**Background**

A consumer brand sells low-priced flying toys and gadgets through web shops, and has them made under contract. Its customers are beginners, from about 14 years up, who want to film from the air and carry the craft in a jacket pocket or school bag. The brand needs a folding camera quadcopter, flown from a hand controller and a phone. This is a cheap product, and cost decides between solutions that both work.

**Goals**

- Folded, it fits in 150 × 90 × 60 mm, rotor blades not counted. Open, with the rotors turning, it stays within 300 × 300 mm.
- It opens and folds by hand without tools. The arms stay where they are put, also at full throttle.
- It hovers for 10 minutes in still air, on at most 13 W from a 3.7 V supply.
- It can lift four clip-on blade guards, 6 g in all.
- One camera can be aimed by hand from level to straight down. A second one always looks down. The phone shows live pictures.
- The nose carries a white light, and a status light shows from above.
- The owner can change a broken rotor blade with a small screwdriver, and can see which blade goes where.

**Constraints**

- Volume is 300,000 a year.
- Mass ready to fly is 100 g at most, without guards.
- The battery is swapped without tools and charges from a 5 V micro-USB cable within 3 hours.
- The hand controller works at 2.4 GHz and must reach 100 m in the open.
- A blocked rotor must not overheat its motor or wiring.
- It is used in dry, calm weather, indoors and in gardens, and lands on floors and short grass.

The designer's answer:

**What the mass budget asks of each rotor**

My tally is 29 g of shells, lenses and screws, 24 g of arms, 14 g of motors, 6 g of rotors, 10 g of boards and cameras, 24 g of battery and about 3 g of leads. That makes 110 g, already over the limit, so I size for 110 g. Each rotor carries 0.110 × 9.81 / 4 = 0.27 N in hover. Full throttle should give 1.6 times that, 0.43 N per rotor.

**Two floors for four arms**

The front arms are 70 mm from hinge to rotor and the rear ones 65 mm. They fold along the body in opposite directions. On one level they would have to lie side by side: half a pod and half an arm, 9.6 + 5.2 = 14.8 mm, would be added on each side. The folded width would grow from 76 to about 106 mm, against the 90 allowed.

So the rear arms hinge 6.5 mm above the floor and the front arms at 31.5 mm. The rear hubs end at 29.2 mm and park below the level of the front arms. The front hubs end at 31.5 + 22.7 = 54.2 mm. Upright hinges keep every arm at its own level, so the 31.5 mm front legs and 6.5 mm rear feet reach the floor, open or folded.

**A motor that lies in its arm**

An 8 × 16 mm coreless motor gives about 0.7 mN·m per ampere, less 0.1 A for idling. I estimate that a 108 mm rotor needs 2.4 mN·m in hover. Driven directly, that is 2.4 / 0.7 + 0.1 = 3.5 A, above the motor's 2 A limit. A reduction is needed.

An upright can beside the rotor, with its pinion below, is 16 + 5 = 21 mm tall. The hub has to pass over it, and its plate lies only 17.5 mm above the arm's underside. Each rotor would have to rise about 5 mm. The rear hubs would then end at 34 mm and push the front arms up as well, which takes the folded height to at least 34 + 23 + 5 = 62 mm, over the limit of 60. The motor therefore lies along the arm, where a channel, 10.5 mm high with its cover, holds it. A 9-tooth pinion drives a 38-tooth crown gear, 4.22 to 1. At 85% efficiency:

- Hover: 2.4 / (4.22 × 0.85 × 0.7) + 0.1 = 1.06 A.
- Full throttle, about 3.8 mN·m: 1.6 A.
- At 2 A: 1.9 × 0.7 × 4.22 × 0.85 = 4.8 mN·m.

Estimated rotor speeds are 6,500 rpm in hover and 8,200 at most; (8,200 / 6,500)² = 1.6 is the rise in lift that I want. The steel rotor shaft runs in two sintered bushes, 10.2 mm apart between their middles. A collar on the shaft passes the lift to the upper bush, so the gear's press fit doesn't carry it.

**Holding an arm open against its own rotor**

The rotors turn in such directions that each one's reaction tends to fold its arm. At the current limit that is 4.8 mN·m. Beads on the arm's root click past a moulded finger of the shell above. The flight bead stands 5.3 mm from the axis, so it has to hold 4.8 / 5.3 = 0.9 N. I estimate a hold of 17 mN·m at the front and 15 at the rear, before friction. A separate latch would add pieces and a second action for the owner.

Lift bends the front hinge with 0.43 × 70 = 30 N·mm. The root passes this to a ring above and a pad below. Their 0.25 mm of total end play lets the rotor end rise about 2 mm, which I accept for moulded pivots without adjustment.

The motor leads rise through a 3.6 mm bore in the pivot, so folding only twists them.

**Blades that give way**

Each blade swings on a 2.2 mm pin and is thrown out by its spin. It turns aside when it hits something, which a rigid rotor can't do. Blades are polypropylene, hubs ABS. One M1.6 screw clamps the two hub halves on each other and leaves the blades free. A moulded dot marks one hand of blade and the two arms that take it.

**Cameras, lights and boards**

The nose camera turns on two stubs, each in an O-ring squeezed 17% between lower body and belly cover. Friction keeps the aim, without a motor or ratchet. The second camera looks through the belly, its lens sunk 0.4 mm.

The flight board lies on posts above the deck with the 2.4 GHz radio, under the power button and a blue light guide. The video board lies in the belly, above cooling slots, and sends pictures to the phone by Wi-Fi. Two white LEDs shine through a clear nose lens.

A blocked motor would draw 3.7 / 0.68 = 5.4 A. The controller reads each motor's current, holds it to 2 A and stops all four motors after 0.3 s at that limit.

**A battery that slides out at the tail**

In hover the motors are switched on for about 74% of the time and take 4 × 1.06 × 0.74 = 3.1 A from the cell. With the electronics I estimate 3.4 A, so ten minutes use 3.4 × 10 / 60 = 0.57 Ah. A 650 mAh pouch cell of 7.5 × 25 × 42 mm has 0.08 Ah to spare on paper; what it gives at 3.4 A, and when aged, has to be measured. It sits in a 66 mm long case with its charge board, and 1.1 mm is left above it for swelling. The case slides on two rails. Its latch is a tongue of its own floor, reached through a scoop in the belly. At full throttle the cell gives 6.8 A through a 10 A blade connector.

**Moulds first, few bought types**

At 300,000 a year, injection moulding suits all the plastic pieces: ABS for body, arms and hubs, polycarbonate for the nose lens and light guide, polypropylene for the blades and acetal for the gears. Main walls are 0.9 to 1.0 mm, with 0.6° of draft on most ribs. The rotor shaft is cold headed, then drilled, tapped and ground. Motors, bushes to ISO 2795, cameras, cell, connectors, O-rings and 36 screws are bought.

**Assembly and repair**

1. Each arm is built complete, with motor, shaft and cover; the rear arms also get their rotors.
2. The lower body lies on its back and takes the rear arms. Their plugged leads are laid in through 1.1 mm slits.
3. The belly cover, with both cameras and the video board, closes over them.
4. The body is turned over for flight board, lamp board, lens and front arms.
5. The leads are plugged in and the top shell is screwed on from below.
6. The front rotors and the battery come last.

Two of the top shell's screws lie above the battery, so the battery has to be out before the shell opens. A blade change takes one screw.

**Check against the brief**

- Folded size: met, 130 × 76 × 54 mm without blades, or 77 mm wide with a rear hub turned crosswise. The blades hang loose; trailing fore and aft, they make it 173 to 186 mm long, depending on how the hubs stand.
- Open size: met, about 260 × 258 mm.
- Opening by hand, arms that stay: to be tested, above all wear of beads and fingers. The beads push the fingers up to 1.45 mm aside, and the strain of that in the ABS must be worked out first. The front arms must open first, or their legs catch the rear blades. Nothing enforces this: the arms still need moulded numbers or a stop, which the model lacks.
- Ten minutes of hover: to be tested. It uses 87% of the cell.
- 13 W at 3.7 V: to be tested; 3.4 × 3.7 = 12.6 W leaves little margin, which the mass still to be shed would widen.
- Guards: to be tested. Lift would be 1.5 times the 116 g.
- Camera aim: met, level to 90° down. Second camera: met.
- Live pictures: to be tested. Only one camera films at a time.
- Nose and status lights: fitted; brightness to be tested.
- Blade change and marking: met, one screw and a dot.
- Mass: missed, about 110 g against 100. Before release, the walls of shells and arms must be thinned to 0.8 mm, about the least that ABS fills well at this size, and opened where they carry nothing, until a weighed craft stays below 100 g. That costs stiffness, so both their moulding and the hold of the arms must be tested. The model still has the thicker walls, without these openings.
- Battery swap: met, without tools.
- Charging: to be tested; 650 / 300 = 2.2 hours at full current, plus the slower end of the charge.
- Range of 100 m: to be tested.
- Blocked rotor: to be tested, since it rests on the controller's firmware.
- Landing on floors and short grass: to be tested; the belly stands 4.9 mm clear and the rear blades about 21 mm. The buyer must be asked how tall the grass may be; if it reaches the blades, legs and feet must grow.
- Volume: the processes suit 300,000 a year; mould cavities and assembly time aren't worked out yet. Cost: not costed; pieces, moulds and labour have to be priced.

design.py (build123d, millimetres) builds the pieces and their assembly, and ends with product, the parts list, where each made piece names the folder of its shop programs. Its other words: bodies: what moves as one, the first standing still; joins: how the copies of a body hold; joints: a tree, each at 0 in the pose drawn; after: joints that move first; holds_by: the pair that keeps a setting, or hand, or load; stops: copies that meet at the end of a range; couples: gears, screws, belts and cables; followers: pushed along until they touch; cables: drawn only; order: each copy with the way it comes from, and how far; show: about six seconds of the product at work; comes_out: pulls right out; limbs: a latch, tab or flap that bends as part of its piece; yearly: how many are made in a year; spec: the ratings, loads, sizes and flows of such a product; drives: what moves each axis; tools: tool points with their payload; balances: it walks, flies, swims or balances. Part 1 of 2:

FILE: design.py
"""Folding camera quadcopter, folded. The nose points to -y, so the craft's own left side is +x."""

from functools import cache
from math import acos, cos, degrees, pi, radians, sin, tan

from build123d import *


WALL = 1.0
THIN = 0.9  # arm covers and belly
DRAFT = 1.0
RIB_DRAFT = 0.6
PLAY = 0.3  # between mouldings that pass each other
CRUSH = 0.045  # ribs and cradles stand so far into what is pressed between them

# Levels of the body, from the floor
BELLY = 4.9
KEEL_SEAM = 17.3  # belly cover to lower body
DECK = 30.2  # underside of the deck, which roofs the battery
DECK_TOP = DECK + WALL
SEAM = 33.0  # lower body to top shell
SHELL_TOP = 48.0

# Top shell: half plans from nose to tail, and the roof as (y, half width of the middle facet, height of its crease)
RIM = [(0, -61.4), (16.9, -59.4), (27.6, -45.9), (30.2, -6.6), (20.3, 2.1), (19.9, 34.3), (17.5, 55.2), (15.9, 59.6), (12.9, 61.5), (0, 61.9)]
BROW = [(0, -60.9), (16.6, -58.9), (27.0, -45.6), (29.6, -6.9), (19.9, 1.7), (18.1, 34.3), (14.2, 54.4), (13.1, 58.6), (11.5, 60.7), (0, 61.1)]
ROOF = [(-63, 15.6, 41.4), (-45, 16.0, 44.7), (-27, 16.1, 46.4), (-9, 15.8, 47.1), (9, 15.4, 47.1), (27, 14.8, 46.3), (45, 13.7, 44.5), (63, 10.6, 41.2)]
ROOF_CROWN = 0.4
ROOF_FALL = [(6, 3.2), (26, 8.0)]  # the side facets are hollow: (out, down) from the crease
EDGE = 0.7
BUTTON_Y = 8.0
BUTTON_D = 8.4
BUTTON_SLOT = 0.7
TONGUE_W = 3.7
TONGUE_ROOT = 14.1
BUTTON_PUSH = 3.1  # degrees
SIGN_R, SIGN_W, SIGN_DEPTH = 2.8, 0.6, 0.35  # the sunk power sign
SLIT_Y, SLIT_L, SLIT_W = 30.0, 23.6, 4.6
LENS_END = -48.0  # the lens wraps round the nose to here
LENS_TOP = 37.3

# Lower body and belly cover: half plans at their seam
NOSE_W = 9.4
BAY = -43.4  # back wall of the camera bay
KEEL_W = 15.5
KEEL = [(NOSE_W, -57.5), (NOSE_W, BAY), (KEEL_W, -32), (KEEL_W, 55.5)]
HIP_FRONT, HIP_BACK = 34.5, 55.0
HIP = [(30, HIP_FRONT), (33.3, 38.5), (33.3, 46), (25, HIP_BACK)]  # the ear that carries a rear arm
HIP_TOP = [(20.1, 34.3), (19.75, 38.5), (18.95, 46), (17.75, 55.2)]
HIP_EAVE = 19.0
CHEEK = 2.1
SHELL_SCREWS = [(18.4, -30.5), (-18.4, -30.5), (9, 57.5), (-9, 57.5)]
BELLY_SCREWS = [(6.6, -36.5), (-6.6, -36.5), (20.5, 51.3), (-20.5, 51.3)]
RAIL_X = 11.4  # inner faces of the two rails that the battery slides on
SCOOP_W, SCOOP_Y = 21.6, 52.0  # room for a fingertip under the battery's latch

# Screws: (diameter, head diameter, head height). The hub's has a nylon locking patch
BODY_SCREW, SMALL_SCREW, HUB_SCREW = (1.7, 3.2, 1.41), (1.4, 2.7, 1.16), (1.6, 3.2, 1.3)
BODY_PILOT, SMALL_PILOT = 1.35, 1.1
BODY_CLEAR, SMALL_CLEAR = 2.0, 1.7
BOSS_D = 3.6
DRIVER_D = 4.1  # counterbores take a PH0 blade
TOWER_PLATE = 1.1
TOWER_SOCKET = 0.8
SHELL_SEAT = DECK + 1.8
BELLY_SEAT = KEEL_SEAM - TOWER_SOCKET - TOWER_PLATE

# Arms. An arm lies along its own x from the hinge axis, with z = 0 under its cover.
FRONT_HINGE, FRONT_LENGTH, FRONT_FOLDED, FRONT_SWING = (25.3, -16.0, 31.5), 70, 88.0, -132
REAR_HINGE, REAR_LENGTH, REAR_FOLDED, REAR_SWING = (27.0, 41.8, 6.5), 65, -88.7, 130
ARM_W, ARM_H, ARM_CHAMFER = 10.4, 10.5, 1.15
ROOT_H = 6.8  # a front arm, where it passes under the shoulder
RAMP_FOOT, RAMP_RUN, RAMP_SKEW, RAMP_BLEND = 15.0, 3.8, 43, 4
TRUNNION_D, TRUNNION_H, WIRE_BORE = 6.2, 1.8, 3.6
PEG_D = 5.0  # lower pivot
PIVOT_PLAY = 0.2
LEAD_NOTCH = 255  # the way that the leads leave a trunnion
LEAD_HOLE = (16.9, 37.4)  # the rear leads come up through the deck
LEAD_SLIT = 1.1  # a plugged lead is laid in from the side, through the root, the keel and the deck
FRONT_SLIT, REAR_SLIT = 136, 180  # degrees round a root, where its slit never faces the ring's notch
BEAD_R, BEAD_H = 1.6, 3.2  # detent beads
FOLDED_BEAD_AT, OPEN_BEAD_AT = 4.6, 5.3  # from the hinge axis: the low bead holds the folded arm's weight, the high one the open arm against its rotor's torque
FOLDED_LEAN, FRONT_LEAN, REAR_LEAN = 4, 10, 8  # degrees: the low beads and the two high ones lean as the bent finger does
NOSE_R, NOSE_H, NOSE_PROUD, FINGER_FACE = 1.5, 6, 0.5, 5.45  # the finger's nose, and its distance from the hinge axis
FOLDED_PRELOAD, OPEN_PRELOAD = 0.2, 1.1  # so far a bead stands into the finger at the arm's stop; the pivot's play, the finger and the shell at its root share it
FINGER_TIP_W, FRONT_FINGER, REAR_FINGER = 4, (16, 1.4, 43.3), (9, 2.3, 23.0)  # (width, thickness, level) of a finger's root
JAMB_T, FRONT_JAMB, REAR_JAMB = 1.5, (6.5, 10.5), (4.9, 8.5)  # the stops reach from and to so far along the arm
THRUST_R = 5.1
POD = [(9.6, THIN), (9.35, 9.0), (8.3, 12.8), (4.7, 14.2), (4.4, 14.8)]  # (radius, z), from the rim up
POD_ROOM = [(8.6, THIN), (8.35, 8.85), (7.45, 12.05), (3.4, 13.6)]
POD_TOP = POD[-1][1]
VENTS, VENT_L, VENT_W = (13.3, 19.7), 3.5, 7.4  # from the rotor axis
LUG_BACK, LUG_SIDE, LUG_D, LUG_H = 9.3, 5.9, 3.6, 6.8
BEAK_AT, BEAK_D = 11.4, 7.1  # the front leg hangs from the beak
REAR_LUG_AT = 10.6
ARM_SCREW_AT = 26
CRADLES = (16.5, 24.5)  # from the rotor axis
MARK_D, ARM_MARK_AT, BLADE_MARK_AT = 1.2, 9.5, 5.6  # a dot on each B blade and on the arms that take them

MOTOR_D, MOTOR_L, MOTOR_SHAFT, MOTOR_STICKOUT = 8, 16, 1.0, 5
MOTOR_Z = 5.3
MOTOR_FACE = 10.3  # from the rotor axis
MODULE, PINION_TEETH, CROWN_TEETH, PRESSURE_ANGLE, SHIFT = 0.4, 9, 38, 20, 0.3
BACKLASH, TIP_CLEARANCE = 0.18, 0.18  # the backlash comes off the crown's teeth; a little of both is left when the rotor rests on its lower bush
RATIO = CROWN_TEETH / PINION_TEETH
PINION_L, PINION_BORE_L = 3.8, 3.0  # the bore is blind, and is pressed home on the end of the motor's shaft
CROWN_IN, CROWN_OUT, CROWN_WEB, CROWN_HUB = 7.25, 8.0, 0.9, 3.6
BUSH_D, LOWER_BUSH, UPPER_BUSH = 5, (2, 2), (3, 3)  # (bore, length) to ISO 2795
BUSH_FLOOR, BUSH_ROOF = 1.2, POD_TOP - THIN  # their shoulders: the rotor's weight presses on the one, its lift on the other
JOURNAL_PLAY, FLOAT_DOWN, FLOAT_UP = 0.04, 0.15, 0.1
FOOT_D, SEAT_D, COLLAR_D, HEAD_D, HEAD_FLATS = LOWER_BUSH[0] - JOURNAL_PLAY, 2.04, 4.2, UPPER_BUSH[0] - JOURNAL_PLAY, 2.4
SHAFT_FOOT, SEAT_Z, FLATS_Z, SHAFT_TOP = 1.3, 3.8, 15.0, 17.9
COLLAR_TOP = BUSH_ROOF - UPPER_BUSH[1] - FLOAT_UP
CROWN_HUB_Z = (BUSH_FLOOR + LOWER_BUSH[1] + FLOAT_DOWN, COLLAR_TOP - 1.0)  # the gear is pressed home on the collar
KNURL = (4.4, 9.0)
TAP_DRILL, TAP_DEPTH, DRILL_DEPTH = 1.25, 2.7, 3.3

# Rotor, with z as on the arm
HUB_R, LOBE_R, PIN_AT, PIN_D = 4.7, 4.1, 6.1, 2.2
HUB_NECK, HUB_PLATE, HUB_GAP, HUB_CAP, HUB_TOP = 15.2, 17.5, 18.8, 21.0, 22.7
HUB_BOSS_D = 5.44
HUB_SEAT = 21.1
BLADE_Z = (HUB_GAP + HUB_CAP) / 2
EYE_D, EYE_T, ARCH_END, ARCH_R, ARCH_EDGE = 6.4, 1.9, 9.6, 2.3, 0.4
BLADE_SWING = 104
# (x, leading edge, trailing edge, pitch angle, camber, thickness, drop of the middle)
BLADE = [(4.6, 4.1, -3.0, 6, 0.1, 1.0, 0.1), (9.5, 5.9, -7.0, 17, 0.5, 1.05, 0.7), (14.3, 6.5, -8.4, 21, 0.7, 1.05, 0.7), (19.2, 6.3, -8.1, 20, 0.7, 1.0, 0.55),
         (24, 5.9, -7.45, 18, 0.65, 1.0, 0.4), (28.8, 5.5, -6.8, 16, 0.6, 0.95, 0.3), (33.7, 5.1, -6.1, 14.5, 0.5, 0.9, 0.2), (38.5, 4.7, -5.45, 13, 0.45, 0.9, 0.1),
         (43.4, 4.3, -4.8, 11.5, 0.4, 0.85, 0.05), (48.2, 3.9, -4.1, 10, 0.3, 0.85, 0)]
BLADE_EDGE, TIP_R = 0.7, 1.6
# The four drives: (name, side, at the front, 1 if anticlockwise from above, hub's direction, its two blades' directions)
DRIVES = [("front left", 1, True, -1, -15, (52, 67.7)), ("front right", -1, True, 1, -13, (88.5, 94.5)),
          ("rear left", 1, False, 1, -56, (-116, 75.5)), ("rear right", -1, False, -1, -115, (-64.5, 92))]

# Cameras
TILT_AT = (0, -50, KEEL_SEAM)
TILT = 90
CAMERA_W, CAMERA_BACK, CAMERA_HALF, CAMERA_FACE, CAMERA_WALL = 14.0, 6.0, 6.5, 8.5, 1.2
STUB_D, STUB_L = 4.0, 2.3
RING_CORD, RING_AT, RING_SEAT = 1.0, 7.8, 5.65  # O-rings 4 x 1 on the stubs, squeezed 17%, keep the tilt set
SENSOR_W, SENSOR_T, BARREL_D, BARREL_L = 8.0, 3.4, 5.0, 1.6
SENSOR_BACK = 3.4  # ahead of the tilt axis
CAMERA_PEGS, PEG_AT = (0, 105), 3.6  # degrees from straight back, and from the tilt axis
FLEX_SLOT = -50  # degrees from straight back
FLEX_NECK = 6  # a camera's flex widens to its socket's 10.5 only for its last 5
DOWN_CAMERA_Y, LENS_SUNK = 24, 0.4
DOWN_CAMERA_BACK = BELLY + LENS_SUNK + BARREL_L + SENSOR_T

# Boards
BOARD_T, BOARD_R = 0.8, 1
FLIGHT_Z, FLIGHT_W, FLIGHT_ENDS = 34.0, 28, (-34, 35)
FLIGHT_SCREWS = [(11.2, -9), (-11.2, -9), (11.2, 32), (-11.2, 32)]
MOTOR_SOCKETS = [(10, -21.5), (-10, -21.5), (10, 24.5), (-10, 24.5)]
VIDEO_SOCKET, LAMP_SOCKET = (3.5, -30.5), (-4.5, -30.5)
LEDGE_X, LEDGE_ENDS = 12.4, (-32, -18)  # ribs under the sockets at the flight board's front
SWITCH_Y, SWITCH_H, SWITCH_TRAVEL, SWITCH_GAP = 5.2, 5, 0.25, 0.25
BAROMETER, AERIAL_PAD = (-10.2, 8), (-12, -16.3)
VIDEO_Z, VIDEO_W, VIDEO_ENDS = DOWN_CAMERA_BACK + 0.1, 22, (-25, 28)  # its tail backs the lower camera
VIDEO_SCREWS = [(8.3, -15), (-8.3, -15), (8.3, 19), (-8.3, 19)]
VIDEO_INLET, WIFI_Y = (0, -14.6), 4.6
LAMP_AT, LAMP_W, LAMP_H = (0, -54.5, DECK_TOP + 0.6), 21, 6.5
LAMP_PADS = (1.2, 3.2)
BOARD_HOLE = 1.7

# Battery module
PACK_W, PACK_ENDS, PACK_Z = 28.2, (-4.5, 61.5), (KEEL_SEAM + 0.05, DECK - 0.25)
PACK_LID, PACK_FLOOR = PACK_Z[1] - WALL, PACK_Z[0] + WALL
PACK_LEAD_IN = 1.5
GRIP_RIBS = [(56.8, 0.5), (58.8, 0.5), (60.8, 1.2)]  # (y, height) on both sides
CELL_W, CELL_L, CELL_T, CELL_Y = 25, 42, 7.5, 9.2  # the length takes in its protection board
CELL_PLAY = 0.2  # to the bulkhead at each end; 1.1 is left above it for swelling
PAD_T = 2.0
CHARGE_Z, CHARGE_W, CHARGE_ENDS = 24.2, 25.6, (-3.3, 7.7)
CELL_PADS = (2.4, 4.7)
CHARGE_LAMP, LAMP_WINDOW = (-10.9, 4.0), 1.6  # the red lamp shows through a hole in the lid
POLE_PITCH = 4.0
POLE_Z = CHARGE_Z + BOARD_T + 2
LATCH_W, LATCH_ROOT, LATCH_T, LATCH_TAPER, BARB = 18, 38, 1.45, 15, 0.9  # it thins from its root to one wall; 3 to 4 N free it
LATCH_LIFT, LATCH_ROOM = 5.5, 3.2  # degrees, and the room over its end
PULL_LIP = 2.5
BARB_Y = SCOOP_Y - THIN - 0.35

MIN_Z = (Align.CENTER, Align.CENTER, Align.MIN)


def polar(at, radius, angle):
    return (at[0] + radius * cos(radians(angle)), at[1] + radius * sin(radians(angle)))


def both_sides(half):
    """The whole plan of a half plan, anticlockwise."""
    return [*half, *[(-x, y) for x, y in half[::-1] if x]]


def inset(points, by):
    """An anticlockwise polygon with its edges moved inward, all alike or each by its own amount."""
    count, moved = len(points), []
    by = by if isinstance(by, list) else [by] * count
    normals = [Vector(a[1] - b[1], b[0] - a[0]).normalized() for a, b in zip(points, [*points[1:], points[0]])]
    for k, (x, y) in enumerate(points):
        m, n = normals[k - 1], normals[k]
        cross = m.X * n.Y - m.Y * n.X
        moved.append((x + (by[k - 1] * n.Y - by[k] * m.Y) / cross, y + (by[k] * m.X - by[k - 1] * n.X) / cross))
    return moved


def stack(*levels):
    """A faceted solid through polygons, each given as (points, z)."""
    return Solid.make_loft([Wire.make_polygon([(x, y, z) for x, y in points]) for points, z in levels], ruled=True)


def slab(points, root, tip, draft=DRAFT):
    """A polygon at the level root that narrows toward the level tip."""
    return stack((points, root), (inset(points, abs(tip - root) * tan(radians(draft))), tip))


def rib(x0, x1, y0, y1, root, tip, draft=RIB_DRAFT):
    """A block with these sizes at its tip, which widens toward its root."""
    (x0, x1), (y0, y1) = sorted((x0, x1)), sorted((y0, y1))
    return slab([(x0, y0), (x1, y0), (x1, y1), (x0, y1)], tip, root, -draft)


def post(at, d, root, tip, draft=RIB_DRAFT):
    """A round post or core pin of diameter d at its tip, which widens toward its root."""
    plane, height = Plane((at[0], at[1], root), z_dir=(0, 0, tip - root)), abs(tip - root)
    return Solid.make_cone(d / 2 + height * tan(radians(draft)), d / 2, height, plane) if draft else Solid.make_cylinder(d / 2, height, plane)


def plan(half, z, by=0.0, corner=0.0):
    """A plan of the top shell, moved inward by so much, with arcs for nose and tail."""
    (_, nose), *side, (_, tail) = inset(both_sides(half), by)[:len(half)]
    other = [(-x, y) for x, y in side]
    with BuildSketch(Plane.XY.offset(z)) as outline:
        with BuildLine():
            ThreePointArc(other[0], (0, nose), side[0])
            Polyline(side)
            ThreePointArc(side[-1], (0, tail), other[-1])
            Polyline(other[::-1])
        make_face()
        if corner:
            fillet(outline.vertices(), corner)
    return outline.sketch


@cache
def under_roof(below=0.0):
    """All that lies under the faceted roof, or under a surface so far below it."""
    sections = []
    for y, crease, z in ROOF:
        z, crease = z - below, crease - below / 4
        left, right = ([(side * (crease + out), y, z - down) for out, down in ((0, 0), *ROOF_FALL)] for side in (1, -1))
        with BuildLine() as section:
            ThreePointArc(right[0], (0, y, z + ROOF_CROWN), left[0])
            ThreePointArc(*left)
            Polyline(left[-1], (left[-1][0], y, 20), (right[-1][0], y, 20), right[-1])
            ThreePointArc(*right[::-1])
        sections.append(section.wire())
    return Solid.make_loft(sections)


@cache
def canopy(depth=0.0):
    """The top shell as a solid, or what lies so deep under its skin."""
    with BuildPart() as solid:
        loft([plan(RIM, SEAM, depth), plan(BROW, SHELL_TOP, depth)], ruled=True)
        add(under_roof(depth), mode=Mode.INTERSECT)
    return solid.part


def left_and_right(*shapes):
    return [*shapes, *[shape.mirror(Plane.YZ) for shape in shapes]]


def sweep_room(hinge, folded, swing, root, tip):
    """The sector that an arm passes through, between two levels."""
    first, last = sorted((folded, folded + swing))
    middle, side = (first + last) / 2, ARM_W / 2 + PLAY
    apex = polar(hinge, -side / sin(radians(abs(swing) / 2)), middle)
    return slab([apex, polar(apex, 24, first), polar(apex, 34, middle), polar(apex, 24, last)], tip, root, -DRAFT)


def jambs(hinge, folded, swing, along, level, end, draft=RIB_DRAFT, thick=JAMB_T):
    """The two plates that an arm's sides meet, folded and open"""
    turn, face = 1 if swing > 0 else -1, ARM_W / 2 + 0.01
    return [Pos(hinge[0], hinge[1]) * Rot(Z=angle) * rib(*along, side * face, side * (face + thick), end, level, -draft) for angle, side in ((folded, -turn), (folded + swing, turn))]


def detent_finger(hinge, size, top):
    """A tapered leaf that hangs inboard of a hinge. Its tip is set back to leave a round nose, which the arm's beads click past"""
    (width, thickness, root), x, y, tip = size, hinge[0] - FINGER_FACE, hinge[1], hinge[2] + THIN + 0.2
    knee, lean = tip + NOSE_H, tan(radians(RIB_DRAFT))
    levels = []
    for z in (tip, knee, root, top):
        face, back = x - NOSE_PROUD if z == tip else x + 0.1 + (z - knee) * lean, x - thickness - (z - tip) * lean
        half = (FINGER_TIP_W + (width - FINGER_TIP_W) * min((z - tip) / (root - tip), 1.02)) / 2
        levels.append(([(back, y - half), (face, y - half), (face, y + half), (back, y + half)], z))
    nose = post((x - NOSE_R, y), 2 * NOSE_R, knee, tip) & rib(x - 2 * NOSE_PROUD, x + 1, y - NOSE_R - 1, y + NOSE_R + 1, top, tip - 1, 0)
    return stack(*levels).fuse(nose)


def bush_seat(at, shoulder, mouth):
    """The core of a bush's seat, with a lead-in and six crush ribs"""
    out = 1 if mouth > shoulder else -1
    ribs = [post(polar(at, BUSH_D / 2 - CRUSH + 0.4, 60 * k + 30), 0.8, shoulder, mouth - 0.4 * out, 0) for k in range(6)]
    return post(at, BUSH_D + 0.04, shoulder, mouth, 0).cut(*ribs).fuse(post(at, BUSH_D + 0.04, mouth, mouth - 0.3 * out, 40))


def trunnion_ring(hinge, face, root, notch):
    """The upper bearing of a hinge, notched for the motor leads"""
    with BuildPart() as ring:
        add(post(hinge, TRUNNION_D + 2.2, root, face))
        add(post(hinge, TRUNNION_D + PIVOT_PLAY, face, root, 0).cut(post(hinge, 9, face + 2.6, root, 0)), mode=Mode.SUBTRACT)
        add(post(hinge, TRUNNION_D, face, root), mode=Mode.SUBTRACT)
        add(Pos(hinge[0], hinge[1]) * Rot(Z=notch) * rib(0, 6, -1.1, 1.1, face, root), mode=Mode.SUBTRACT)
    return ring.part


def pivot_peg(hinge, floor):
    """The lower bearing of a hinge: a thrust pad and a hollow peg"""
    pad, top, r = hinge[2] - 0.1, hinge[2] + 1.9, PEG_D / 2
    with BuildPart() as peg:
        with BuildSketch(Plane.XZ):
            Polygon((r - WALL, floor), (THRUST_R, floor), (THRUST_R, pad), (r, pad), (r, top - 0.3), (r - 0.3, top), (r - WALL, top), align=None)
        revolve(axis=Axis.Z)
    return Pos(hinge[0], hinge[1]) * peg.part


def tower(at, floor, seat):
    """A screw's hollow tower, and what is cored out of it: counterbore, hole and a socket for the boss above"""
    top = seat + TOWER_PLATE + TOWER_SOCKET
    cores = [post(at, DRIVER_D, floor - 1, seat), post(at, BODY_CLEAR, seat, top, 0), post(at, BOSS_D + 0.2, top, top - TOWER_SOCKET, 0)]
    return post(at, DRIVER_D + 2 * THIN, floor, top), cores


def lens_window():
    return rib(-32, 32, -66, LENS_END + 0.1, SEAM - 1, LENS_TOP + 0.1, DRAFT)


def front_sweeps():
    return left_and_right(sweep_room(FRONT_HINGE, FRONT_FOLDED, FRONT_SWING, DECK_TOP, FRONT_HINGE[2] + ROOT_H + 0.4))


def power_sign():
    with BuildPart() as sign:
        with BuildSketch(Plane.XY.offset(SEAM)):
            with Locations((0, BUTTON_Y)):
                SlotArc(CenterArc((0, 0), SIGN_R, -35, 250), SIGN_W)
            with Locations((0, BUTTON_Y - 0.8)):
                SlotOverall(4.2, SIGN_W, rotation=90)
        extrude(amount=SHELL_TOP + 1 - SEAM)
        add(under_roof(SIGN_DEPTH), mode=Mode.SUBTRACT)
    return sign.part


@cache
def make_top_shell():
    hinge_face = FRONT_HINGE[2] + ROOT_H + 0.15
    boss_end = SHELL_SEAT + TOWER_PLATE
    with BuildPart() as inside:
        add([post(at, BOSS_D, SHELL_TOP, boss_end) for at in SHELL_SCREWS])
        add(left_and_right(trunnion_ring(FRONT_HINGE, hinge_face, SHELL_TOP, LEAD_NOTCH), detent_finger(FRONT_HINGE, FRONT_FINGER, SHELL_TOP)))
        add(left_and_right(jambs(FRONT_HINGE, FRONT_FOLDED, FRONT_SWING, FRONT_JAMB, SEAM, SHELL_TOP, -RIB_DRAFT, WALL)[1] & canopy(WALL / 2)))
        add(post((0, SWITCH_Y), 2.0, SHELL_TOP, FLIGHT_Z + BOARD_T + SWITCH_H + SWITCH_GAP))
        add([post(at, BODY_PILOT - 0.25, boss_end, SHELL_TOP) for at in SHELL_SCREWS], mode=Mode.SUBTRACT)
        add(under_roof(WALL / 2), mode=Mode.INTERSECT)
    with BuildPart() as shell:
        add(canopy())
        fillet([e for e in shell.edges() if e.bounding_box().max.Z > SEAM + 4 and e.length < 100], EDGE)
        add(canopy(WALL), mode=Mode.SUBTRACT)
        add([*front_sweeps(), lens_window()], mode=Mode.SUBTRACT)
        with BuildSketch(Plane.XY.offset(SHELL_TOP - 5)):
            with Locations((0, SLIT_Y)):
                SlotOverall(SLIT_L, SLIT_W, rotation=90)
            for grow, mode in ((2 * BUTTON_SLOT, Mode.ADD), (0, Mode.SUBTRACT)):  # the slot round the button and its tongue
                with Locations((0, BUTTON_Y)):
                    Circle((BUTTON_D + grow) / 2, mode=mode)
                    Rectangle(TONGUE_W + grow, TONGUE_ROOT - BUTTON_Y, align=(Align.CENTER, Align.MIN), mode=mode)
        extrude(amount=6, mode=Mode.SUBTRACT)
        add(power_sign(), mode=Mode.SUBTRACT)
        add(inside.part)
    return shell.part


@cache
def make_light_guide():
    with BuildPart() as flange:
        with BuildSketch(Plane.XY.offset(SEAM)):
            with Locations((0, SLIT_Y)):
                SlotOverall(SLIT_L + 3, SLIT_W + 3, rotation=90)
        extrude(amount=SHELL_TOP - SEAM)
        add(under_roof(WALL + 0.03), mode=Mode.INTERSECT)
    with BuildPart() as guide:
        with BuildSketch(Plane.XY.offset(SEAM)):
            with Locations((0, SLIT_Y)):
                SlotOverall(SLIT_L - 0.1, SLIT_W - 0.1, rotation=90)
        extrude(amount=SHELL_TOP - SEAM)
        add(under_roof(0.05), mode=Mode.INTERSECT)
        add(flange.part)
        add(under_roof(2 * WALL + 0.05), mode=Mode.SUBTRACT)
    return guide.part


@cache
def make_nose_lens():
    foot, head = SEAM - 1.2, LENS_TOP + 1.2  # its flange stands behind both shells
    with BuildPart() as lens:
        loft([plan(RIM, SEAM, 0.1), plan(RIM, LENS_TOP, 0.3)], ruled=True)
        extrude(plan(RIM, foot, WALL + 0.1), SEAM - foot)
        extrude(plan(RIM, LENS_TOP, WALL + 0.35), head - LENS_TOP)
        loft([plan(RIM, foot, 2 * WALL + 0.15), plan(RIM, head, 2 * WALL + 0.4)], ruled=True, mode=Mode.SUBTRACT)
        add(rib(-32, 32, -66, LENS_END - 0.1, foot, head, DRAFT), mode=Mode.INTERSECT)
    return lens.part


def haunch(depth=0.0):
    """The sloping bracket from the deck down to a rear hinge, or what lies so deep under its skin."""
    eave = [(KEEL_W - 0.4, HIP_FRONT), *HIP, (KEEL_W - 0.4, HIP_BACK)]
    top = [(KEEL_W - 0.4, HIP_TOP[0][1]), *HIP_TOP, (KEEL_W - 0.4, HIP_TOP[-1][1])]
    low, high = [depth, depth, depth, depth, depth, 0], [depth, *[1.55 * depth] * 3, depth, 0]
    return stack((inset(eave, low), KEEL_SEAM), (inset(eave, low), HIP_EAVE - depth / 2), (inset(top, high), DECK + (0 if depth else 0.3)))


def stub_seats(grow=0.0):
    """The seats of the camera's O-rings, and the holes for its stubs in the lips outside them"""
    lip = RING_AT + RING_CORD / 2 + 0.1 + grow
    return Pos(TILT_AT) * Rot(Y=90) * post((0, 0), RING_SEAT + 2 * grow, -lip, lip, 0).fuse(post((0, 0), STUB_D + PLAY + 2 * grow, -NOSE_W - 1, NOSE_W + 1, 0))


@cache
def make_lower_body():
    keel, tunnel = both_sides(KEEL), KEEL_W - WALL
    room = both_sides([(NOSE_W - 0.7, BAY + WALL), (tunnel, -31.7), (tunnel, 62)])
    boss_end = BELLY_SEAT + TOWER_PLATE
    with BuildPart() as hip:
        add(haunch())
        add(haunch(1.2 * WALL), mode=Mode.SUBTRACT)
        add(trunnion_ring(REAR_HINGE, KEEL_SEAM - 0.15, DECK, LEAD_NOTCH).cut(rib(0, 40, 30, 60, DECK + 1, KEEL_SEAM, 0).cut(haunch(WALL / 2))))
        finger_web = rib(KEEL_W - 0.4, REAR_HINGE[0] - FINGER_FACE - 1, REAR_HINGE[1] - 0.5, REAR_HINGE[1] + 0.5, DECK, REAR_FINGER[2] + 0.3)
        x, y = BELLY_SCREWS[2]
        boss_web = rib(x - 1.4, x + 1.4, y, HIP_BACK - 0.6, DECK, KEEL_SEAM + 0.1)
        for hanging in (detent_finger(REAR_HINGE, REAR_FINGER, DECK), finger_web, post((x, y), BOSS_D, DECK, boss_end), boss_web):
            add(hanging.cut(rib(0, 40, 30, 60, DECK + 1, KEEL_SEAM, 0).cut(haunch(WALL / 2))))
    with BuildPart() as tabs:  # they locate the top shell
        extrude(plan(RIM, DECK_TOP, WALL - 0.2), SEAM - DECK_TOP)
        extrude(plan(RIM, SEAM, WALL + 0.25), 1.0)
        extrude(plan(RIM, DECK_TOP, 2 * WALL + 0.15), 4, mode=Mode.SUBTRACT)
        add([rib(-35, 35, y, y + 5, DECK, SEAM + 2, 0) for y in (-42, 8)], mode=Mode.INTERSECT)
    with BuildPart() as hinge:
        add([pivot_peg(FRONT_HINGE, DECK_TOP), *jambs(FRONT_HINGE, FRONT_FOLDED, FRONT_SWING, FRONT_JAMB, DECK_TOP, SEAM)])
        extrude(plan(RIM, DECK, WALL / 2), SHELL_TOP - DECK, mode=Mode.INTERSECT)
    with BuildPart() as body:
        # deck and rim
        extrude(plan(RIM, DECK, corner=EDGE), SEAM - DECK)
        extrude(plan(RIM, DECK_TOP, WALL), SEAM - DECK_TOP, mode=Mode.SUBTRACT)
        add(front_sweeps(), mode=Mode.SUBTRACT)
        add(tabs.part)
        # keel walls, with the battery tunnel and the camera bay
        add(slab(keel, KEEL_SEAM, DECK, -RIB_DRAFT))
        add(slab(room, KEEL_SEAM, DECK, RIB_DRAFT), mode=Mode.SUBTRACT)
        add(rib(CHEEK - NOSE_W + 0.1, NOSE_W - CHEEK - 0.1, KEEL[0][1] + WALL + 0.1, BAY - 0.15, KEEL_SEAM, DECK), mode=Mode.SUBTRACT)
        add(rib(CHEEK - NOSE_W + 0.05, NOSE_W - CHEEK - 0.05, -60, -50, KEEL_SEAM, KEEL_SEAM + CAMERA_HALF + 0.02), mode=Mode.SUBTRACT)
        add([flex_notch(KEEL_SEAM, KEEL_SEAM + 5), stub_seats()], mode=Mode.SUBTRACT)
        add(left_and_right(hip.part))
        add(left_and_right(rib(tunnel - 0.5, LEAD_HOLE[0], LEAD_HOLE[1] - LEAD_SLIT / 2, LEAD_HOLE[1] + LEAD_SLIT / 2, KEEL_SEAM, DECK)), mode=Mode.SUBTRACT)
        add([post(at, BOSS_D, DECK, boss_end) for at in BELLY_SCREWS[:2]])
        add([post(at, BODY_PILOT - 0.1, boss_end, boss_end + 6) for at in BELLY_SCREWS], mode=Mode.SUBTRACT)
        # the battery's stops, and the rib behind its plug
        add(left_and_right(rib(11.5, tunnel + 0.4, PACK_ENDS[0] - 1.3, PACK_ENDS[0] - 0.15, DECK, KEEL_SEAM + 3)))
        add(rib(-5, 5, PACK_ENDS[0] - 5, PACK_ENDS[0] - 4, DECK, POLE_Z - 2))
        # front hinges
        add(left_and_right(hinge.part))
        # seats of the flight board, the lamp board and the lens
        add([post(at, 3.2, DECK_TOP, FLIGHT_Z) for at in FLIGHT_SCREWS])
        add([post(at, SMALL_PILOT, DECK, FLIGHT_Z, 0) for at in FLIGHT_SCREWS], mode=Mode.SUBTRACT)
        add(rib(-KEEL_W, KEEL_W, SWITCH_Y - 3.1, SWITCH_Y - 2.1, DECK_TOP, FLIGHT_Z))  # takes the push on the button
        add(rib(-LEDGE_X - WALL, LEDGE_X + WALL, LEDGE_ENDS[0], LEDGE_ENDS[0] + WALL, DECK_TOP, FLIGHT_Z))
        add(left_and_right(rib(LEDGE_X, LEDGE_X + WALL, *LEDGE_ENDS, DECK_TOP, FLIGHT_Z)))
        add(left_and_right(rib(8.5, 9.5, -58.3, LAMP_AT[1] + 2.2, DECK_TOP, LAMP_AT[2] + 3)))
        add(rib(-11, 11, LAMP_AT[1] - BOARD_T - 0.1, LAMP_AT[1] + 0.1, SHELL_TOP, LAMP_AT[2], 0), mode=Mode.SUBTRACT)
        for at in SHELL_SCREWS:
            outside, cores = tower(at, DECK, SHELL_SEAT)
            add(outside)
            add(cores, mode=Mode.SUBTRACT)
        # windows for the leads and the battery's plug, and under the board
        with BuildSketch(Plane.XY.offset(DECK)):
            for y, width, length in ((-37.5, 8, 7), (-21.5, 22, 17), (PACK_ENDS[0] + 0.5, 15, 8.8), (16, 22, 24), (44, 22, 16)):
                with Locations((0, y)):
                    RectangleRounded(width, length, 1)
            with Locations(LEAD_HOLE, (-LEAD_HOLE[0], LEAD_HOLE[1])):
                RectangleRounded(2.4, 3.6, 0.8)
            with Locations((0, LEAD_HOLE[1])):
                Rectangle(2 * LEAD_HOLE[0], LEAD_SLIT)
        extrude(amount=WALL, mode=Mode.SUBTRACT)
    return body.part


def belly_skin(depth=0.0):
    """The belly cover's tub as a solid, or what lies so deep under its skin"""
    rim = both_sides([KEEL[1], KEEL[2], (KEEL_W, HIP_FRONT), *HIP])
    bevel = [2.2, 3.0, 0.1, 0.1, 0.1, 0.1]
    knee = inset(rim, [0.2] * (len(rim) - 1) + [0.1])
    bottom = inset(knee, [*bevel, 0.1, *bevel[::-1], 1.5])
    lean = [depth * (1 + b / 25) for b in (*bevel, 0, *bevel[::-1], 1.5)]
    tub = stack((inset(bottom, [2 * depth - d for d in lean]), BELLY + depth), (inset(knee, lean), BELLY + 3.2 + depth / 4), (inset(rim, depth), KEEL_SEAM))
    return tub.cut(rib(-SCOOP_W / 2 - depth, SCOOP_W / 2 + depth, SCOOP_Y - depth, HIP_BACK + 1, BELLY, KEEL_SEAM))


def flex_notch(root=KEEL_SEAM + 1, tip=KEEL_SEAM - 5.5):
    return rib(-FLEX_NECK / 2 - 1, FLEX_NECK / 2 + 1, BAY - 1, BAY + 2, root, tip)


def rear_sweeps():
    return left_and_right(sweep_room(REAR_HINGE, REAR_FOLDED, REAR_SWING, KEEL_SEAM + 1, BELLY + THIN))


@cache
def make_belly_cover():
    floor = BELLY + THIN
    with BuildPart() as fittings:
        add(left_and_right(rib(RAIL_X, RAIL_X + THIN, PACK_ENDS[0] + PACK_LEAD_IN, HIP_BACK, BELLY, KEEL_SEAM)))
        add([tower(at, BELLY, BELLY_SEAT)[0] for at in BELLY_SCREWS])
        add(left_and_right(*jambs(REAR_HINGE, REAR_FOLDED, REAR_SWING, REAR_JAMB, floor, KEEL_SEAM)))
        add(belly_skin(THIN / 2), mode=Mode.INTERSECT)
    with BuildPart() as belly:
        add(belly_skin())
        add(belly_skin(THIN), mode=Mode.SUBTRACT)
        add(rear_sweeps(), mode=Mode.SUBTRACT)
        add(fittings.part)
        add([core for at in BELLY_SCREWS for core in tower(at, BELLY, BELLY_SEAT)[1]], mode=Mode.SUBTRACT)
        add(left_and_right(pivot_peg(REAR_HINGE, floor)))
        # cheeks with the lower halves of the camera's seats
        cheek = [(NOSE_W - CHEEK, TILT_AT[1] - 5.5), (NOSE_W, TILT_AT[1] - 5.5), (NOSE_W, BAY + 0.6), (NOSE_W - CHEEK, BAY + 0.6)]
        add(left_and_right(stack((cheek, KEEL_SEAM), (inset(cheek, [3, 0.15, 0, 0.1]), KEEL_SEAM - 5.5))))
        add([flex_notch(), stub_seats()], mode=Mode.SUBTRACT)
        # video board's bosses, lower camera's pocket, seat and window, cooling slots
        add([post(at, 3.2, floor, VIDEO_Z) for at in VIDEO_SCREWS])
        add([post(at, SMALL_PILOT, VIDEO_Z, floor, 0) for at in VIDEO_SCREWS], mode=Mode.SUBTRACT)
        with BuildSketch(Plane.XY.offset(floor)):
            with Locations((0, DOWN_CAMERA_Y)):
                Rectangle(SENSOR_W + 0.2 + 2 * THIN, SENSOR_W + 0.2 + 2 * THIN)
                Rectangle(SENSOR_W + 0.2, SENSOR_W + 0.2, mode=Mode.SUBTRACT)
        extrude(amount=2.8)
        add(post((0, DOWN_CAMERA_Y), SENSOR_W + 0.6, floor, DOWN_CAMERA_BACK - SENSOR_T, 0))
        add(post((0, DOWN_CAMERA_Y), BARREL_D + 0.3, BELLY, DOWN_CAMERA_BACK, 0), mode=Mode.SUBTRACT)
        with BuildSketch(Plane.XY.offset(BELLY)):
            with Locations((0, WIFI_Y)), GridLocations(0, 3.4, 1, 5):
                SlotOverall(12, 1.4)
        extrude(amount=THIN, mode=Mode.SUBTRACT)
    return belly.part


def arm_screws(length, front):
    return [(length - LUG_BACK, LUG_SIDE), (length - LUG_BACK, -LUG_SIDE), (length + (BEAK_AT if front else REAR_LUG_AT), 0)]


def beam(length, front, depth=0.0):
    """An arm from its round root to the pod, or the channel so deep under its skin."""
    end = length - (MOTOR_FACE - 0.1 if depth else 6)
    with BuildPart() as solid:
        with BuildSketch(Plane.XY.offset(THIN)):
            with Locations((length / 2, 0)):
                SlotCenterToCenter(length, ARM_W - 2 * depth)
        extrude(amount=ARM_H - THIN - depth, taper=DRAFT)
        chamfer(solid.edges().group_by(Axis.Z)[-1], ARM_CHAMFER - 0.55 * depth)
        add(rib(end + 0.15, length + 9, -9, 9, ARM_H + 1, 0), mode=Mode.SUBTRACT)
        if front:
            with BuildSketch(Plane((RAMP_FOOT + 0.8 * depth, 0, ROOT_H - depth), x_dir=polar((0, 0), 1, -RAMP_SKEW), z_dir=polar((0, 0), 1, -RAMP_SKEW - 90))) as ramp:
                run, rise = RAMP_RUN * cos(radians(RAMP_SKEW)), ARM_H - ROOT_H + 0.02
                Polygon((-30, 0), (0, 0), (run, rise), (run + 5, rise), (run + 5, rise + 1), (-30, rise + 1), align=None)
                fillet(ramp.vertices().sort_by_distance((run, rise, 0))[0], RAMP_BLEND - depth)
            extrude(amount=25, both=True, mode=Mode.SUBTRACT)
    return solid.part


def saddle(x0, x1, d, low=0.0):
    """A round-topped notch about the motor's axis, open downward."""
    with BuildPart() as notch:
        with BuildSketch(Plane.YZ.offset(x0)):
            with Locations((0, MOTOR_Z)):
                Circle(d / 2)
            Polygon((-d / 2 - 0.08, low), (d / 2 + 0.08, low), (d / 2, MOTOR_Z), (-d / 2, MOTOR_Z), align=None)
        extrude(amount=x1 - x0)
    return notch.part


def pod(length, profile):
    with BuildPart() as solid:
        with BuildSketch(Plane.XZ) as section:
            Polygon((0, THIN), *profile, (0, profile[-1][1]), align=None)
            fillet([v for v in section.vertices() if 8 < v.Y < 13], 1.2)
        revolve(axis=Axis.Z)
    return Pos(length, 0) * solid.part


def beak(length):
    with BuildPart() as solid:
        with BuildSketch(Plane.XY.offset(THIN)):
            with Locations((length + BEAK_AT - 3, 0)):
                SlotCenterToCenter(6, BEAK_D)
        extrude(amount=11, taper=5)
        with BuildSketch(Plane.XZ):
            Polygon((length + 6, 12.5), (length + 16, 3.5), (length + 16, 13), (length + 6, 13), align=None)
        extrude(amount=5, both=True, mode=Mode.SUBTRACT)
    return solid.part


def bead_angle(radius, preload):
    """How far past the finger a bead at that radius stands when it keeps it bent by so much."""
    nose = FINGER_FACE + NOSE_R + preload
    return degrees(acos((radius ** 2 + nose ** 2 - (BEAD_R + NOSE_R) ** 2) / (2 * radius * nose)))


def root_slit(front):
    """It opens a left arm's root and trunnion to the side"""
    return Rot(Z=FRONT_SLIT if front else REAR_SLIT) * rib(0, ARM_W / 2 + 0.5, -LEAD_SLIT / 2, LEAD_SLIT / 2, 0, (ROOT_H if front else ARM_H) + TRUNNION_H)


def lug(at):
    """A screw's boss beside the pod, with a rounded, dimpled top."""
    with BuildPart() as boss:
        add(post(at, LUG_D, THIN, LUG_H, 2))
        fillet(boss.edges().group_by(Axis.Z)[-1], 0.7)
        add(post(at, 1.2, LUG_H, LUG_H - 0.25, 30), mode=Mode.SUBTRACT)
    return boss.part


def arm(length, front, folded, swing, marked):
    """A left arm: an open channel that holds the motor, with the gear pod at its end."""
    axis, motor_back = (length, 0), length - MOTOR_FACE - MOTOR_L
    root_top = ROOT_H if front else ARM_H
    turn = 1 if swing > 0 else -1
    beads = [(FOLDED_BEAD_AT, 180 - folded - turn * bead_angle(FOLDED_BEAD_AT, FOLDED_PRELOAD), FOLDED_LEAN),
             (OPEN_BEAD_AT, 180 - folded - swing + turn * bead_angle(OPEN_BEAD_AT, OPEN_PRELOAD), FRONT_LEAN if front else REAR_LEAN)]
    with BuildPart() as cradles:
        add([rib(length - back - 0.45, length - back + 0.45, -5, 5, ARM_H, MOTOR_Z - 1) for back in CRADLES])
        add(saddle(motor_back, length, MOTOR_D - 2 * CRUSH), mode=Mode.SUBTRACT)
        add([rib(motor_back - 1.1, motor_back - 0.15, 2.7 * side, 5 * side, ARM_H, MOTOR_Z - 1) for side in (1, -1)])
        add(beam(length, front, WALL / 2), mode=Mode.INTERSECT)
    with BuildPart() as part:
        add([beam(length, front), pod(length, POD)])
        add([lug(at) for at in arm_screws(length, front)[:2 if front else 3]])
        add([post(polar((0, 0), radius, angle), 2 * BEAD_R, THIN + BEAD_H, THIN, -lean) for radius, angle, lean in beads])  # detent beads
        if front:
            add(beak(length))
        add([Pos(Z=0.35) * pod(length, POD) & rib(length - 7.7, length - 5.2, y - 0.35, y + 0.35, 11, POD_TOP, 0) for y in (-1.3, 0, 1.3)])  # three small ribs on the dome
        add([beam(length, front, WALL), pod(length, POD_ROOM)], mode=Mode.SUBTRACT)
        add(saddle(length - MOTOR_FACE - 0.5, length - 7, 2 * PINION_TIP + 0.6), mode=Mode.SUBTRACT)
        add(cradles.part)
        add([rib(length - back - VENT_L / 2, length - back + VENT_L / 2, -VENT_W / 2, VENT_W / 2, ARM_H + 1, ARM_H - 1.4, 0) for back in VENTS], mode=Mode.SUBTRACT)
        # seat of the upper bush, open to the inside
        mouth = BUSH_ROOF - UPPER_BUSH[1]
        add(post(axis, BUSH_D + 2.2, POD_TOP - 1.1, mouth))
        add([bush_seat(axis, BUSH_ROOF, mouth), post(axis, HEAD_D + 0.6, BUSH_ROOF, POD_TOP, 0)], mode=Mode.SUBTRACT)
        # screw bosses
        add(post((ARM_SCREW_AT, 0), 3.2, ARM_H - THIN, 2.2))
        add(post((ARM_SCREW_AT, 0), SMALL_PILOT, 2.2, ARM_H - WALL, 0), mode=Mode.SUBTRACT)
        add([post(at, SMALL_PILOT - 0.05, THIN, 5.5) for at in arm_screws(length, front)], mode=Mode.SUBTRACT)
        # hollow trunnion
        add(post((0, 0), TRUNNION_D, root_top - 0.5, root_top + TRUNNION_H, 0))
        chamfer(part.edges().filter_by(GeomType.CIRCLE).filter_by(lambda e: abs(e.arc_center.Z - root_top - TRUNNION_H) + abs(e.arc_center.X) < 0.01), 0.3)
        add([post((0, 0), WIRE_BORE, 0, root_top + TRUNNION_H, 0), root_slit(front)], mode=Mode.SUBTRACT)
        if marked:
            add(post((ARM_MARK_AT, 0), MARK_D, root_top, root_top - 0.2, 30), mode=Mode.SUBTRACT)
    return part.part


@cache
def make_front_arm_left():
    return arm(FRONT_LENGTH, True, FRONT_FOLDED, FRONT_SWING, marked=True)


def make_front_arm_right():
    return mirror(arm(FRONT_LENGTH, True, FRONT_FOLDED, FRONT_SWING, marked=False), Plane.XZ)


@cache
def make_rear_arm_left():
    return arm(REAR_LENGTH, False, REAR_FOLDED, REAR_SWING, marked=False)


def make_rear_arm_right():
    return mirror(arm(REAR_LENGTH, False, REAR_FOLDED, REAR_SWING, marked=True), Plane.XZ)


def front_leg(length):
    """A channel, open toward the pod, that reaches the floor."""
    height, at = FRONT_HINGE[2], length + BEAK_AT
    with BuildPart() as leg:
        with BuildSketch():
            with Locations((at - 5, 0)):
                SlotCenterToCenter(10, BEAK_D)
        extrude(amount=-height, taper=RIB_DRAFT)
        with BuildSketch(Plane.XY.offset(-height)):
            with Locations((at - 8, 0)):
                SlotCenterToCenter(16, DRIVER_D + 0.6)
        extrude(amount=height, taper=RIB_DRAFT, mode=Mode.SUBTRACT)
        with BuildSketch(Plane.XZ):
            Polygon((at - 15, 0), (at - 15, -height), (at + 0.3, -height), (at - 2.6, -9), (at - 7, 0), align=None)
        extrude(amount=5, both=True, mode=Mode.SUBTRACT)
    return leg.part


def arm_cover(length, front):
    axis, screws = (length, 0), arm_screws(length, front)
    with BuildPart() as cover:
        with BuildSketch():
            with Locations((length / 2, 0)):
                SlotCenterToCenter(length, ARM_W)
            with Locations(axis):
                Circle(POD[0][0])
            with Locations(screws):
                Circle(LUG_D / 2 + 0.18)
            if front:
                with Locations((length + BEAK_AT - 3, 0)):
                    SlotCenterToCenter(6, BEAK_D)
        extrude(amount=THIN)
        # pilots in the pod and in the root, which is the lower pivot's collar
        with BuildSketch(Plane.XY.offset(THIN)):
            with Locations(axis):
                Circle(POD_ROOM[0][0] - 0.15)
                Circle(POD_ROOM[0][0] - 0.15 - THIN, mode=Mode.SUBTRACT)
            Circle(ARM_W / 2 - WALL - 0.12)
        extrude(amount=1.0)
        # six crush ribs on the pod's pilot centre the lower bush under the upper one
        add([post(polar(axis, POD_ROOM[0][0] + 0.01 - 0.4, 60 * k + 30), 0.8, THIN, THIN + 0.7, 2) for k in range(6)])
        add([post((0, 0), PEG_D + PIVOT_PLAY, 0, 3, 0), post((0, 0), PEG_D + PIVOT_PLAY, 0, 0.3, 45)], mode=Mode.SUBTRACT)
        # saddles under the motor, and the seat of the lower bush
        add([rib(length - back - 0.45, length - back + 0.45, -2.8, 2.8, THIN, 2.3, 0) for back in CRADLES])
        add(Solid.make_cylinder(MOTOR_D / 2, MOTOR_L, Plane((length - MOTOR_FACE, 0, MOTOR_Z), z_dir=(-1, 0, 0))), mode=Mode.SUBTRACT)
        add(post(axis, BUSH_D + 2.2, THIN, BUSH_FLOOR + LOWER_BUSH[1]))
        add([bush_seat(axis, BUSH_FLOOR, BUSH_FLOOR + LOWER_BUSH[1]), post(axis, 3, 4, THIN, 0)], mode=Mode.SUBTRACT)
        if front:
            add(front_leg(length))
        else:
            add(post(axis, 6, 0, -REAR_HINGE[2], 5))
            add(post(axis, 4, -REAR_HINGE[2], 0), mode=Mode.SUBTRACT)
        # screw holes, one of them sunk, and the motor's air holes
        add(post((ARM_SCREW_AT, 0), 5, THIN, 2.2))
        add(post((ARM_SCREW_AT, 0), 3.2, 0, 1.3, 0), mode=Mode.SUBTRACT)
        add([post(at, SMALL_CLEAR, 0, 2.2, 0) for at in (*screws, (ARM_SCREW_AT, 0))], mode=Mode.SUBTRACT)
        add([post((length - back, y), 1.8, 0, THIN, 0) for back in (13.3, 19, 22) for y in (-2, 2)], mode=Mode.SUBTRACT)
    return cover.part


@cache
def make_front_cover():
    return arm_cover(FRONT_LENGTH, True)


@cache
def make_rear_cover():
    return arm_cover(REAR_LENGTH, False)


def flank(radius):
    """Pressure angle, and half the angle of a pinion tooth, at that radius."""
    pitch_r, alpha = MODULE * PINION_TEETH / 2, radians(PRESSURE_ANGLE)
    here = acos(min(pitch_r * cos(alpha) / radius, 1))
    thickness = MODULE * (pi / 2 + 2 * SHIFT * tan(alpha))
    return here, thickness / (2 * pitch_r) + (tan(alpha) - alpha) - (tan(here) - here)


PINION_ROOT = MODULE * (PINION_TEETH / 2 + SHIFT - 1) - TIP_CLEARANCE
PINION_TIP = MODULE * (PINION_TEETH / 2 + SHIFT + 1)
CROWN_ROOT_Z = MOTOR_Z + PINION_TIP + TIP_CLEARANCE
CROWN_TIP_Z = MOTOR_Z + PINION_ROOT + TIP_CLEARANCE


@cache
def make_pinion():
    base = MODULE * PINION_TEETH / 2 * cos(radians(PRESSURE_ANGLE))
    radii = (base, base + 0.2, PINION_TIP)
    with BuildPart() as pinion:
        with BuildSketch():
            with BuildLine():
                for tooth in range(PINION_TEETH):
                    middle = 360 * tooth / PINION_TEETH
                    rising, falling = ([polar((0, 0), r, middle + way * degrees(flank(r)[1])) for r in radii] for way in (-1, 1))
                    half, step = degrees(flank(base)[1]), 360 / PINION_TEETH
                    Line(polar((0, 0), PINION_ROOT, middle - half), rising[0])
                    ThreePointArc(*rising)
                    Line(rising[-1], falling[-1])
                    ThreePointArc(*falling)
                    Polyline(falling[0], polar((0, 0), PINION_ROOT, middle + half), polar((0, 0), PINION_ROOT, middle + step - half))
            make_face()
        extrude(amount=PINION_L)
        bore = MOTOR_SHAFT - 0.03  # it is pressed onto the knurled end of the motor's shaft
        add([post((0, 0), bore, 0, PINION_BORE_L, 0), post((0, 0), bore, 0, 0.3, 30)], mode=Mode.SUBTRACT)
    return pinion.part


def crown_tooth():
    """Each section is the rack tooth that rolls with the pinion at that radius."""
    sections = []
    for radius in (CROWN_IN, (CROWN_IN + CROWN_OUT) / 2, CROWN_OUT - 0.03):
        rolling = radius / RATIO
        angle, half_tooth = flank(rolling)
        half = rolling * (pi / PINION_TEETH - half_tooth) - BACKLASH / 2
        tip, root = (half + (z - MOTOR_Z - rolling) * tan(angle) for z in (CROWN_TIP_Z, CROWN_ROOT_Z))
        sections.append(Wire.make_polygon([(radius, -tip, CROWN_TIP_Z), (radius, tip, CROWN_TIP_Z), (radius, root, CROWN_ROOT_Z), (radius, -root, CROWN_ROOT_Z)]))
    return Solid.make_loft(sections, ruled=True)

@cache
def make_crown_gear():
    with BuildPart() as gear:
        with BuildSketch(Plane.XY.offset(CROWN_ROOT_Z)):
            Circle(CROWN_OUT)
            with PolarLocations(4.5, 5):
                Circle(1.4, mode=Mode.SUBTRACT)
        extrude(amount=CROWN_WEB)
        add([post((0, 0), CROWN_HUB, CROWN_ROOT_Z, z) for z in CROWN_HUB_Z])
        add([post((0, 0), SEAT_D - 0.06, *CROWN_HUB_Z, 0), post((0, 0), SEAT_D - 0.06, CROWN_HUB_Z[1], CROWN_HUB_Z[1] - 0.3, 40)], mode=Mode.SUBTRACT)
        with PolarLocations(0, CROWN_TEETH):
            add(crown_tooth())
    return gear.part


def shaft_profile(stock=0.0):
    """(radius, z) from foot to top: lower journal, gear seat, thrust collar and upper journal, with so much on the journals."""
    foot, seat, collar, head = FOOT_D / 2 + stock, SEAT_D / 2, COLLAR_D / 2, HEAD_D / 2 + stock
    return [(0, SHAFT_FOOT), (foot - 0.2, SHAFT_FOOT), (foot, SHAFT_FOOT + 0.3), (foot, SEAT_Z), (seat, SEAT_Z + 0.2), (seat, CROWN_HUB_Z[1]), (collar, CROWN_HUB_Z[1]),
            (collar, COLLAR_TOP), (head, COLLAR_TOP), (head, SHAFT_TOP - 0.3), (head - 0.2, SHAFT_TOP), (0, SHAFT_TOP)]


@cache
def make_rotor_shaft():  # knurled under the gear
    with BuildPart() as shaft:
        with BuildSketch(Plane.XZ):
            Polygon(*shaft_profile(), align=None)
        revolve(axis=Axis.Z)
        add([rib(-HEAD_D, HEAD_D, side * HEAD_FLATS / 2, side * HEAD_D, FLATS_Z, SHAFT_TOP, 0) for side in (1, -1)], mode=Mode.SUBTRACT)
        add([post((0, 0), HUB_SCREW[0], SHAFT_TOP, SHAFT_TOP - TAP_DEPTH, 0), post((0, 0), TAP_DRILL, SHAFT_TOP, SHAFT_TOP - DRILL_DEPTH, 0)], mode=Mode.SUBTRACT)
    return shaft.part


def hub_outline(z):
    with BuildSketch(Plane.XY.offset(z)) as outline:
        SlotCenterToCenter(2 * PIN_AT, 2 * LOBE_R)
        Circle(HUB_R)
        fillet([v for v in outline.vertices() if abs(v.X) < HUB_R], 3)
    return outline.sketch


@cache
def make_lower_hub():
    with BuildPart() as hub:
        extrude(hub_outline(HUB_PLATE), HUB_GAP - HUB_PLATE)
        add(post((0, 0), 5.8, HUB_PLATE, HUB_NECK, 3))
        add([post((x, 0), PIN_D, HUB_GAP, HUB_CAP + 0.65, 0) for x in (-PIN_AT, PIN_AT)])
        chamfer(hub.edges().group_by(Axis.Z)[-1], 0.25)
        with BuildSketch(Plane.XY.offset(HUB_NECK)):  # socket for the shaft's two flats
            Circle(HEAD_D / 2 + 0.06)
            Rectangle(2 * HEAD_D, HEAD_FLATS + 0.1, mode=Mode.INTERSECT)
        extrude(amount=SHAFT_TOP - HUB_NECK, mode=Mode.SUBTRACT)
        add([post((0, 0), 1.9, HUB_NECK, HUB_GAP, 0), post((0, 0), HEAD_FLATS, HUB_NECK, HUB_NECK + 0.6, 40)], mode=Mode.SUBTRACT)
    return hub.part


@cache
def make_upper_hub():
    with BuildPart() as hub:
        extrude(hub_outline(HUB_CAP), HUB_TOP - HUB_CAP)
        fillet(hub.edges().group_by(Axis.Z)[-1], 0.45)
        add(post((0, 0), HUB_BOSS_D, HUB_CAP, HUB_GAP, 0))
        add([post((x, 0), PIN_D + 0.15, HUB_CAP, HUB_CAP + 0.8, 0) for x in (-PIN_AT, PIN_AT)], mode=Mode.SUBTRACT)
        add([post((0, 0), 3.6, HUB_TOP, HUB_SEAT, 0), post((0, 0), 1.9, HUB_GAP, HUB_TOP, 0)], mode=Mode.SUBTRACT)
    return hub.part


def camber_line(row):
    """Leading edge, middle and trailing edge of a blade's section."""
    x, lead, trail, pitch, camber, _, drop = row
    return [Vector(x, y, y * tan(radians(pitch)) - drop - sag) for y, sag in ((lead, camber), ((lead + trail) / 2, 0), (trail, camber))]


def arch_pocket():
    with BuildPart() as pocket:
        with BuildSketch(Plane.XY.offset(0.1)):
            with BuildLine():
                nose = ARCH_END - ARCH_R
                ThreePointArc((nose, ARCH_R - 1.1), (ARCH_END - 1.1, 0), (nose, 1.1 - ARCH_R))
                Polyline((nose, 1.1 - ARCH_R), (3.6, -1.75), (3.6, 1.75), (nose, ARCH_R - 1.1))
            make_face()
        extrude(amount=2)
    return pocket.part


def blade_eye():
    """The eye, which runs out as a rounded arch."""
    with BuildPart() as eye:
        with BuildSketch(Plane.XY.offset(-EYE_T / 2)):
            with BuildLine():
                r, nose = EYE_D / 2, ARCH_END - ARCH_R
                ThreePointArc((0, r), (-r, 0), (0, -r))
                Polyline((0, -r), (2, -r), (nose, -ARCH_R))
                ThreePointArc((nose, -ARCH_R), (ARCH_END, 0), (nose, ARCH_R))
                Polyline((nose, ARCH_R), (2, r), (0, r))
            make_face()
        extrude(amount=EYE_T)
        fillet(eye.edges().group_by(Axis.Z)[-1], ARCH_EDGE)
        add(post((0, 0), PIN_D + 0.2, -EYE_T / 2, EYE_T / 2, 0), mode=Mode.SUBTRACT)
    return eye.part


@cache
def make_blade_a():
    """Turns anticlockwise, seen from above."""
    sections = []
    for row in BLADE:
        lead, middle, trail = camber_line(row)
        edge, half = Vector(0, 0, BLADE_EDGE / 2), Vector(0, 0, row[5] / 2)
        with BuildLine() as section:
            ThreePointArc(lead + edge, middle + half, trail + edge)
            Line(trail + edge, trail - edge)
            ThreePointArc(trail - edge, middle - half, lead - edge)
            Line(lead - edge, lead + edge)
        sections.append(section.wire())
    with BuildPart() as blade:
        add(Solid.make_loft(sections))
        with BuildSketch(Plane.XY.offset(-3)):  # the tip's two round corners
            tip, lead, trail = BLADE[-1][:3]
            with Locations((tip, (lead + trail) / 2)):
                Rectangle(2 * TIP_R, 12)
                with Locations((-0.1, 0)):
                    RectangleRounded(10, lead - trail + 0.7, TIP_R + 0.3, align=(Align.MAX, Align.CENTER), mode=Mode.SUBTRACT)
        extrude(amount=6, mode=Mode.SUBTRACT)
        add(blade_eye())
        add(arch_pocket(), mode=Mode.SUBTRACT)
    return blade.part


def make_blade_b():
    with BuildPart() as blade:
        add(make_blade_a().mirror(Plane.XZ))
        add(post((BLADE_MARK_AT, 0), MARK_D - 0.3, -EYE_T / 2, -EYE_T / 2 - 0.25, 30))
    return blade.part


def camera_profile(z, depth=0.0):
    with BuildSketch(Plane.XY.offset(z)) as profile:
        back, half, face = CAMERA_BACK - depth, CAMERA_HALF - depth, CAMERA_FACE - depth
        with BuildLine():
            ThreePointArc((0, -back), (back, 0), (0, back))
            Polyline((0, back), (-5, half), (-face, half), (-face, -half), (-5, -half), (0, -back))
        make_face()
        fillet(profile.vertices().group_by(Axis.X)[0], 1.5 - depth)
    return profile.sketch


def lens_hole():
    return Solid.make_cylinder(BARREL_D / 2 + 0.05, 2.5, Plane((-CAMERA_FACE - 1, 0, 0), z_dir=(1, 0, 0)))


def flex_slot():
    return Rot(Z=FLEX_SLOT) * rib(4.4, 7, -0.7, 0.7, 0, FLEX_NECK / 2 + 0.4)


def camera_half(pegged):
    """Half of the tilting housing. Its z runs along the tilt axis from the seam; the lens looks to -x and +y is up."""
    side = CAMERA_W / 2
    with BuildPart() as half:
        extrude(camera_profile(0), side, taper=RIB_DRAFT)
        chamfer(half.edges().group_by(Axis.Z)[-1], 0.4)
        extrude(camera_profile(0, CAMERA_WALL), side - CAMERA_WALL, taper=RIB_DRAFT, mode=Mode.SUBTRACT)
        add(post((0, 0), STUB_D, side, side + STUB_L, 0))
        add(post((0, 0), 1.6, side - CAMERA_WALL, side + STUB_L - CAMERA_WALL, 0), mode=Mode.SUBTRACT)
        add(rib(-SENSOR_BACK - SENSOR_T, -SENSOR_BACK, -0.6, 0.6, side - CAMERA_WALL, SENSOR_W / 2 + 0.05, 0))
        pegs = [polar((0, 0), PEG_AT, angle) for angle in CAMERA_PEGS]
        add([post(at, 3.6, side - CAMERA_WALL, 0) for at in pegs])
        add([Rot(Z=angle) * rib(PEG_AT, CAMERA_BACK - 0.6, -1.7, 1.7, side - CAMERA_WALL, 0) for angle in CAMERA_PEGS])
        if pegged:
            add([post(at, 1.3, 0, -2, 0) for at in pegs])
        else:
            add([post(at, 1.4, 0, 2.5, 0) for at in pegs], mode=Mode.SUBTRACT)
        add([lens_hole(), flex_slot()], mode=Mode.SUBTRACT)
    return half.part


@cache
def make_camera_left():
    return camera_half(True)


@cache
def make_camera_right():
    return mirror(camera_half(False), Plane.XY)


def pack_outline(by=0.0):
    front, back = PACK_ENDS
    return inset(both_sides([(PACK_W / 2 - 1, front), (PACK_W / 2, front + 1), (PACK_W / 2, back)]), by)
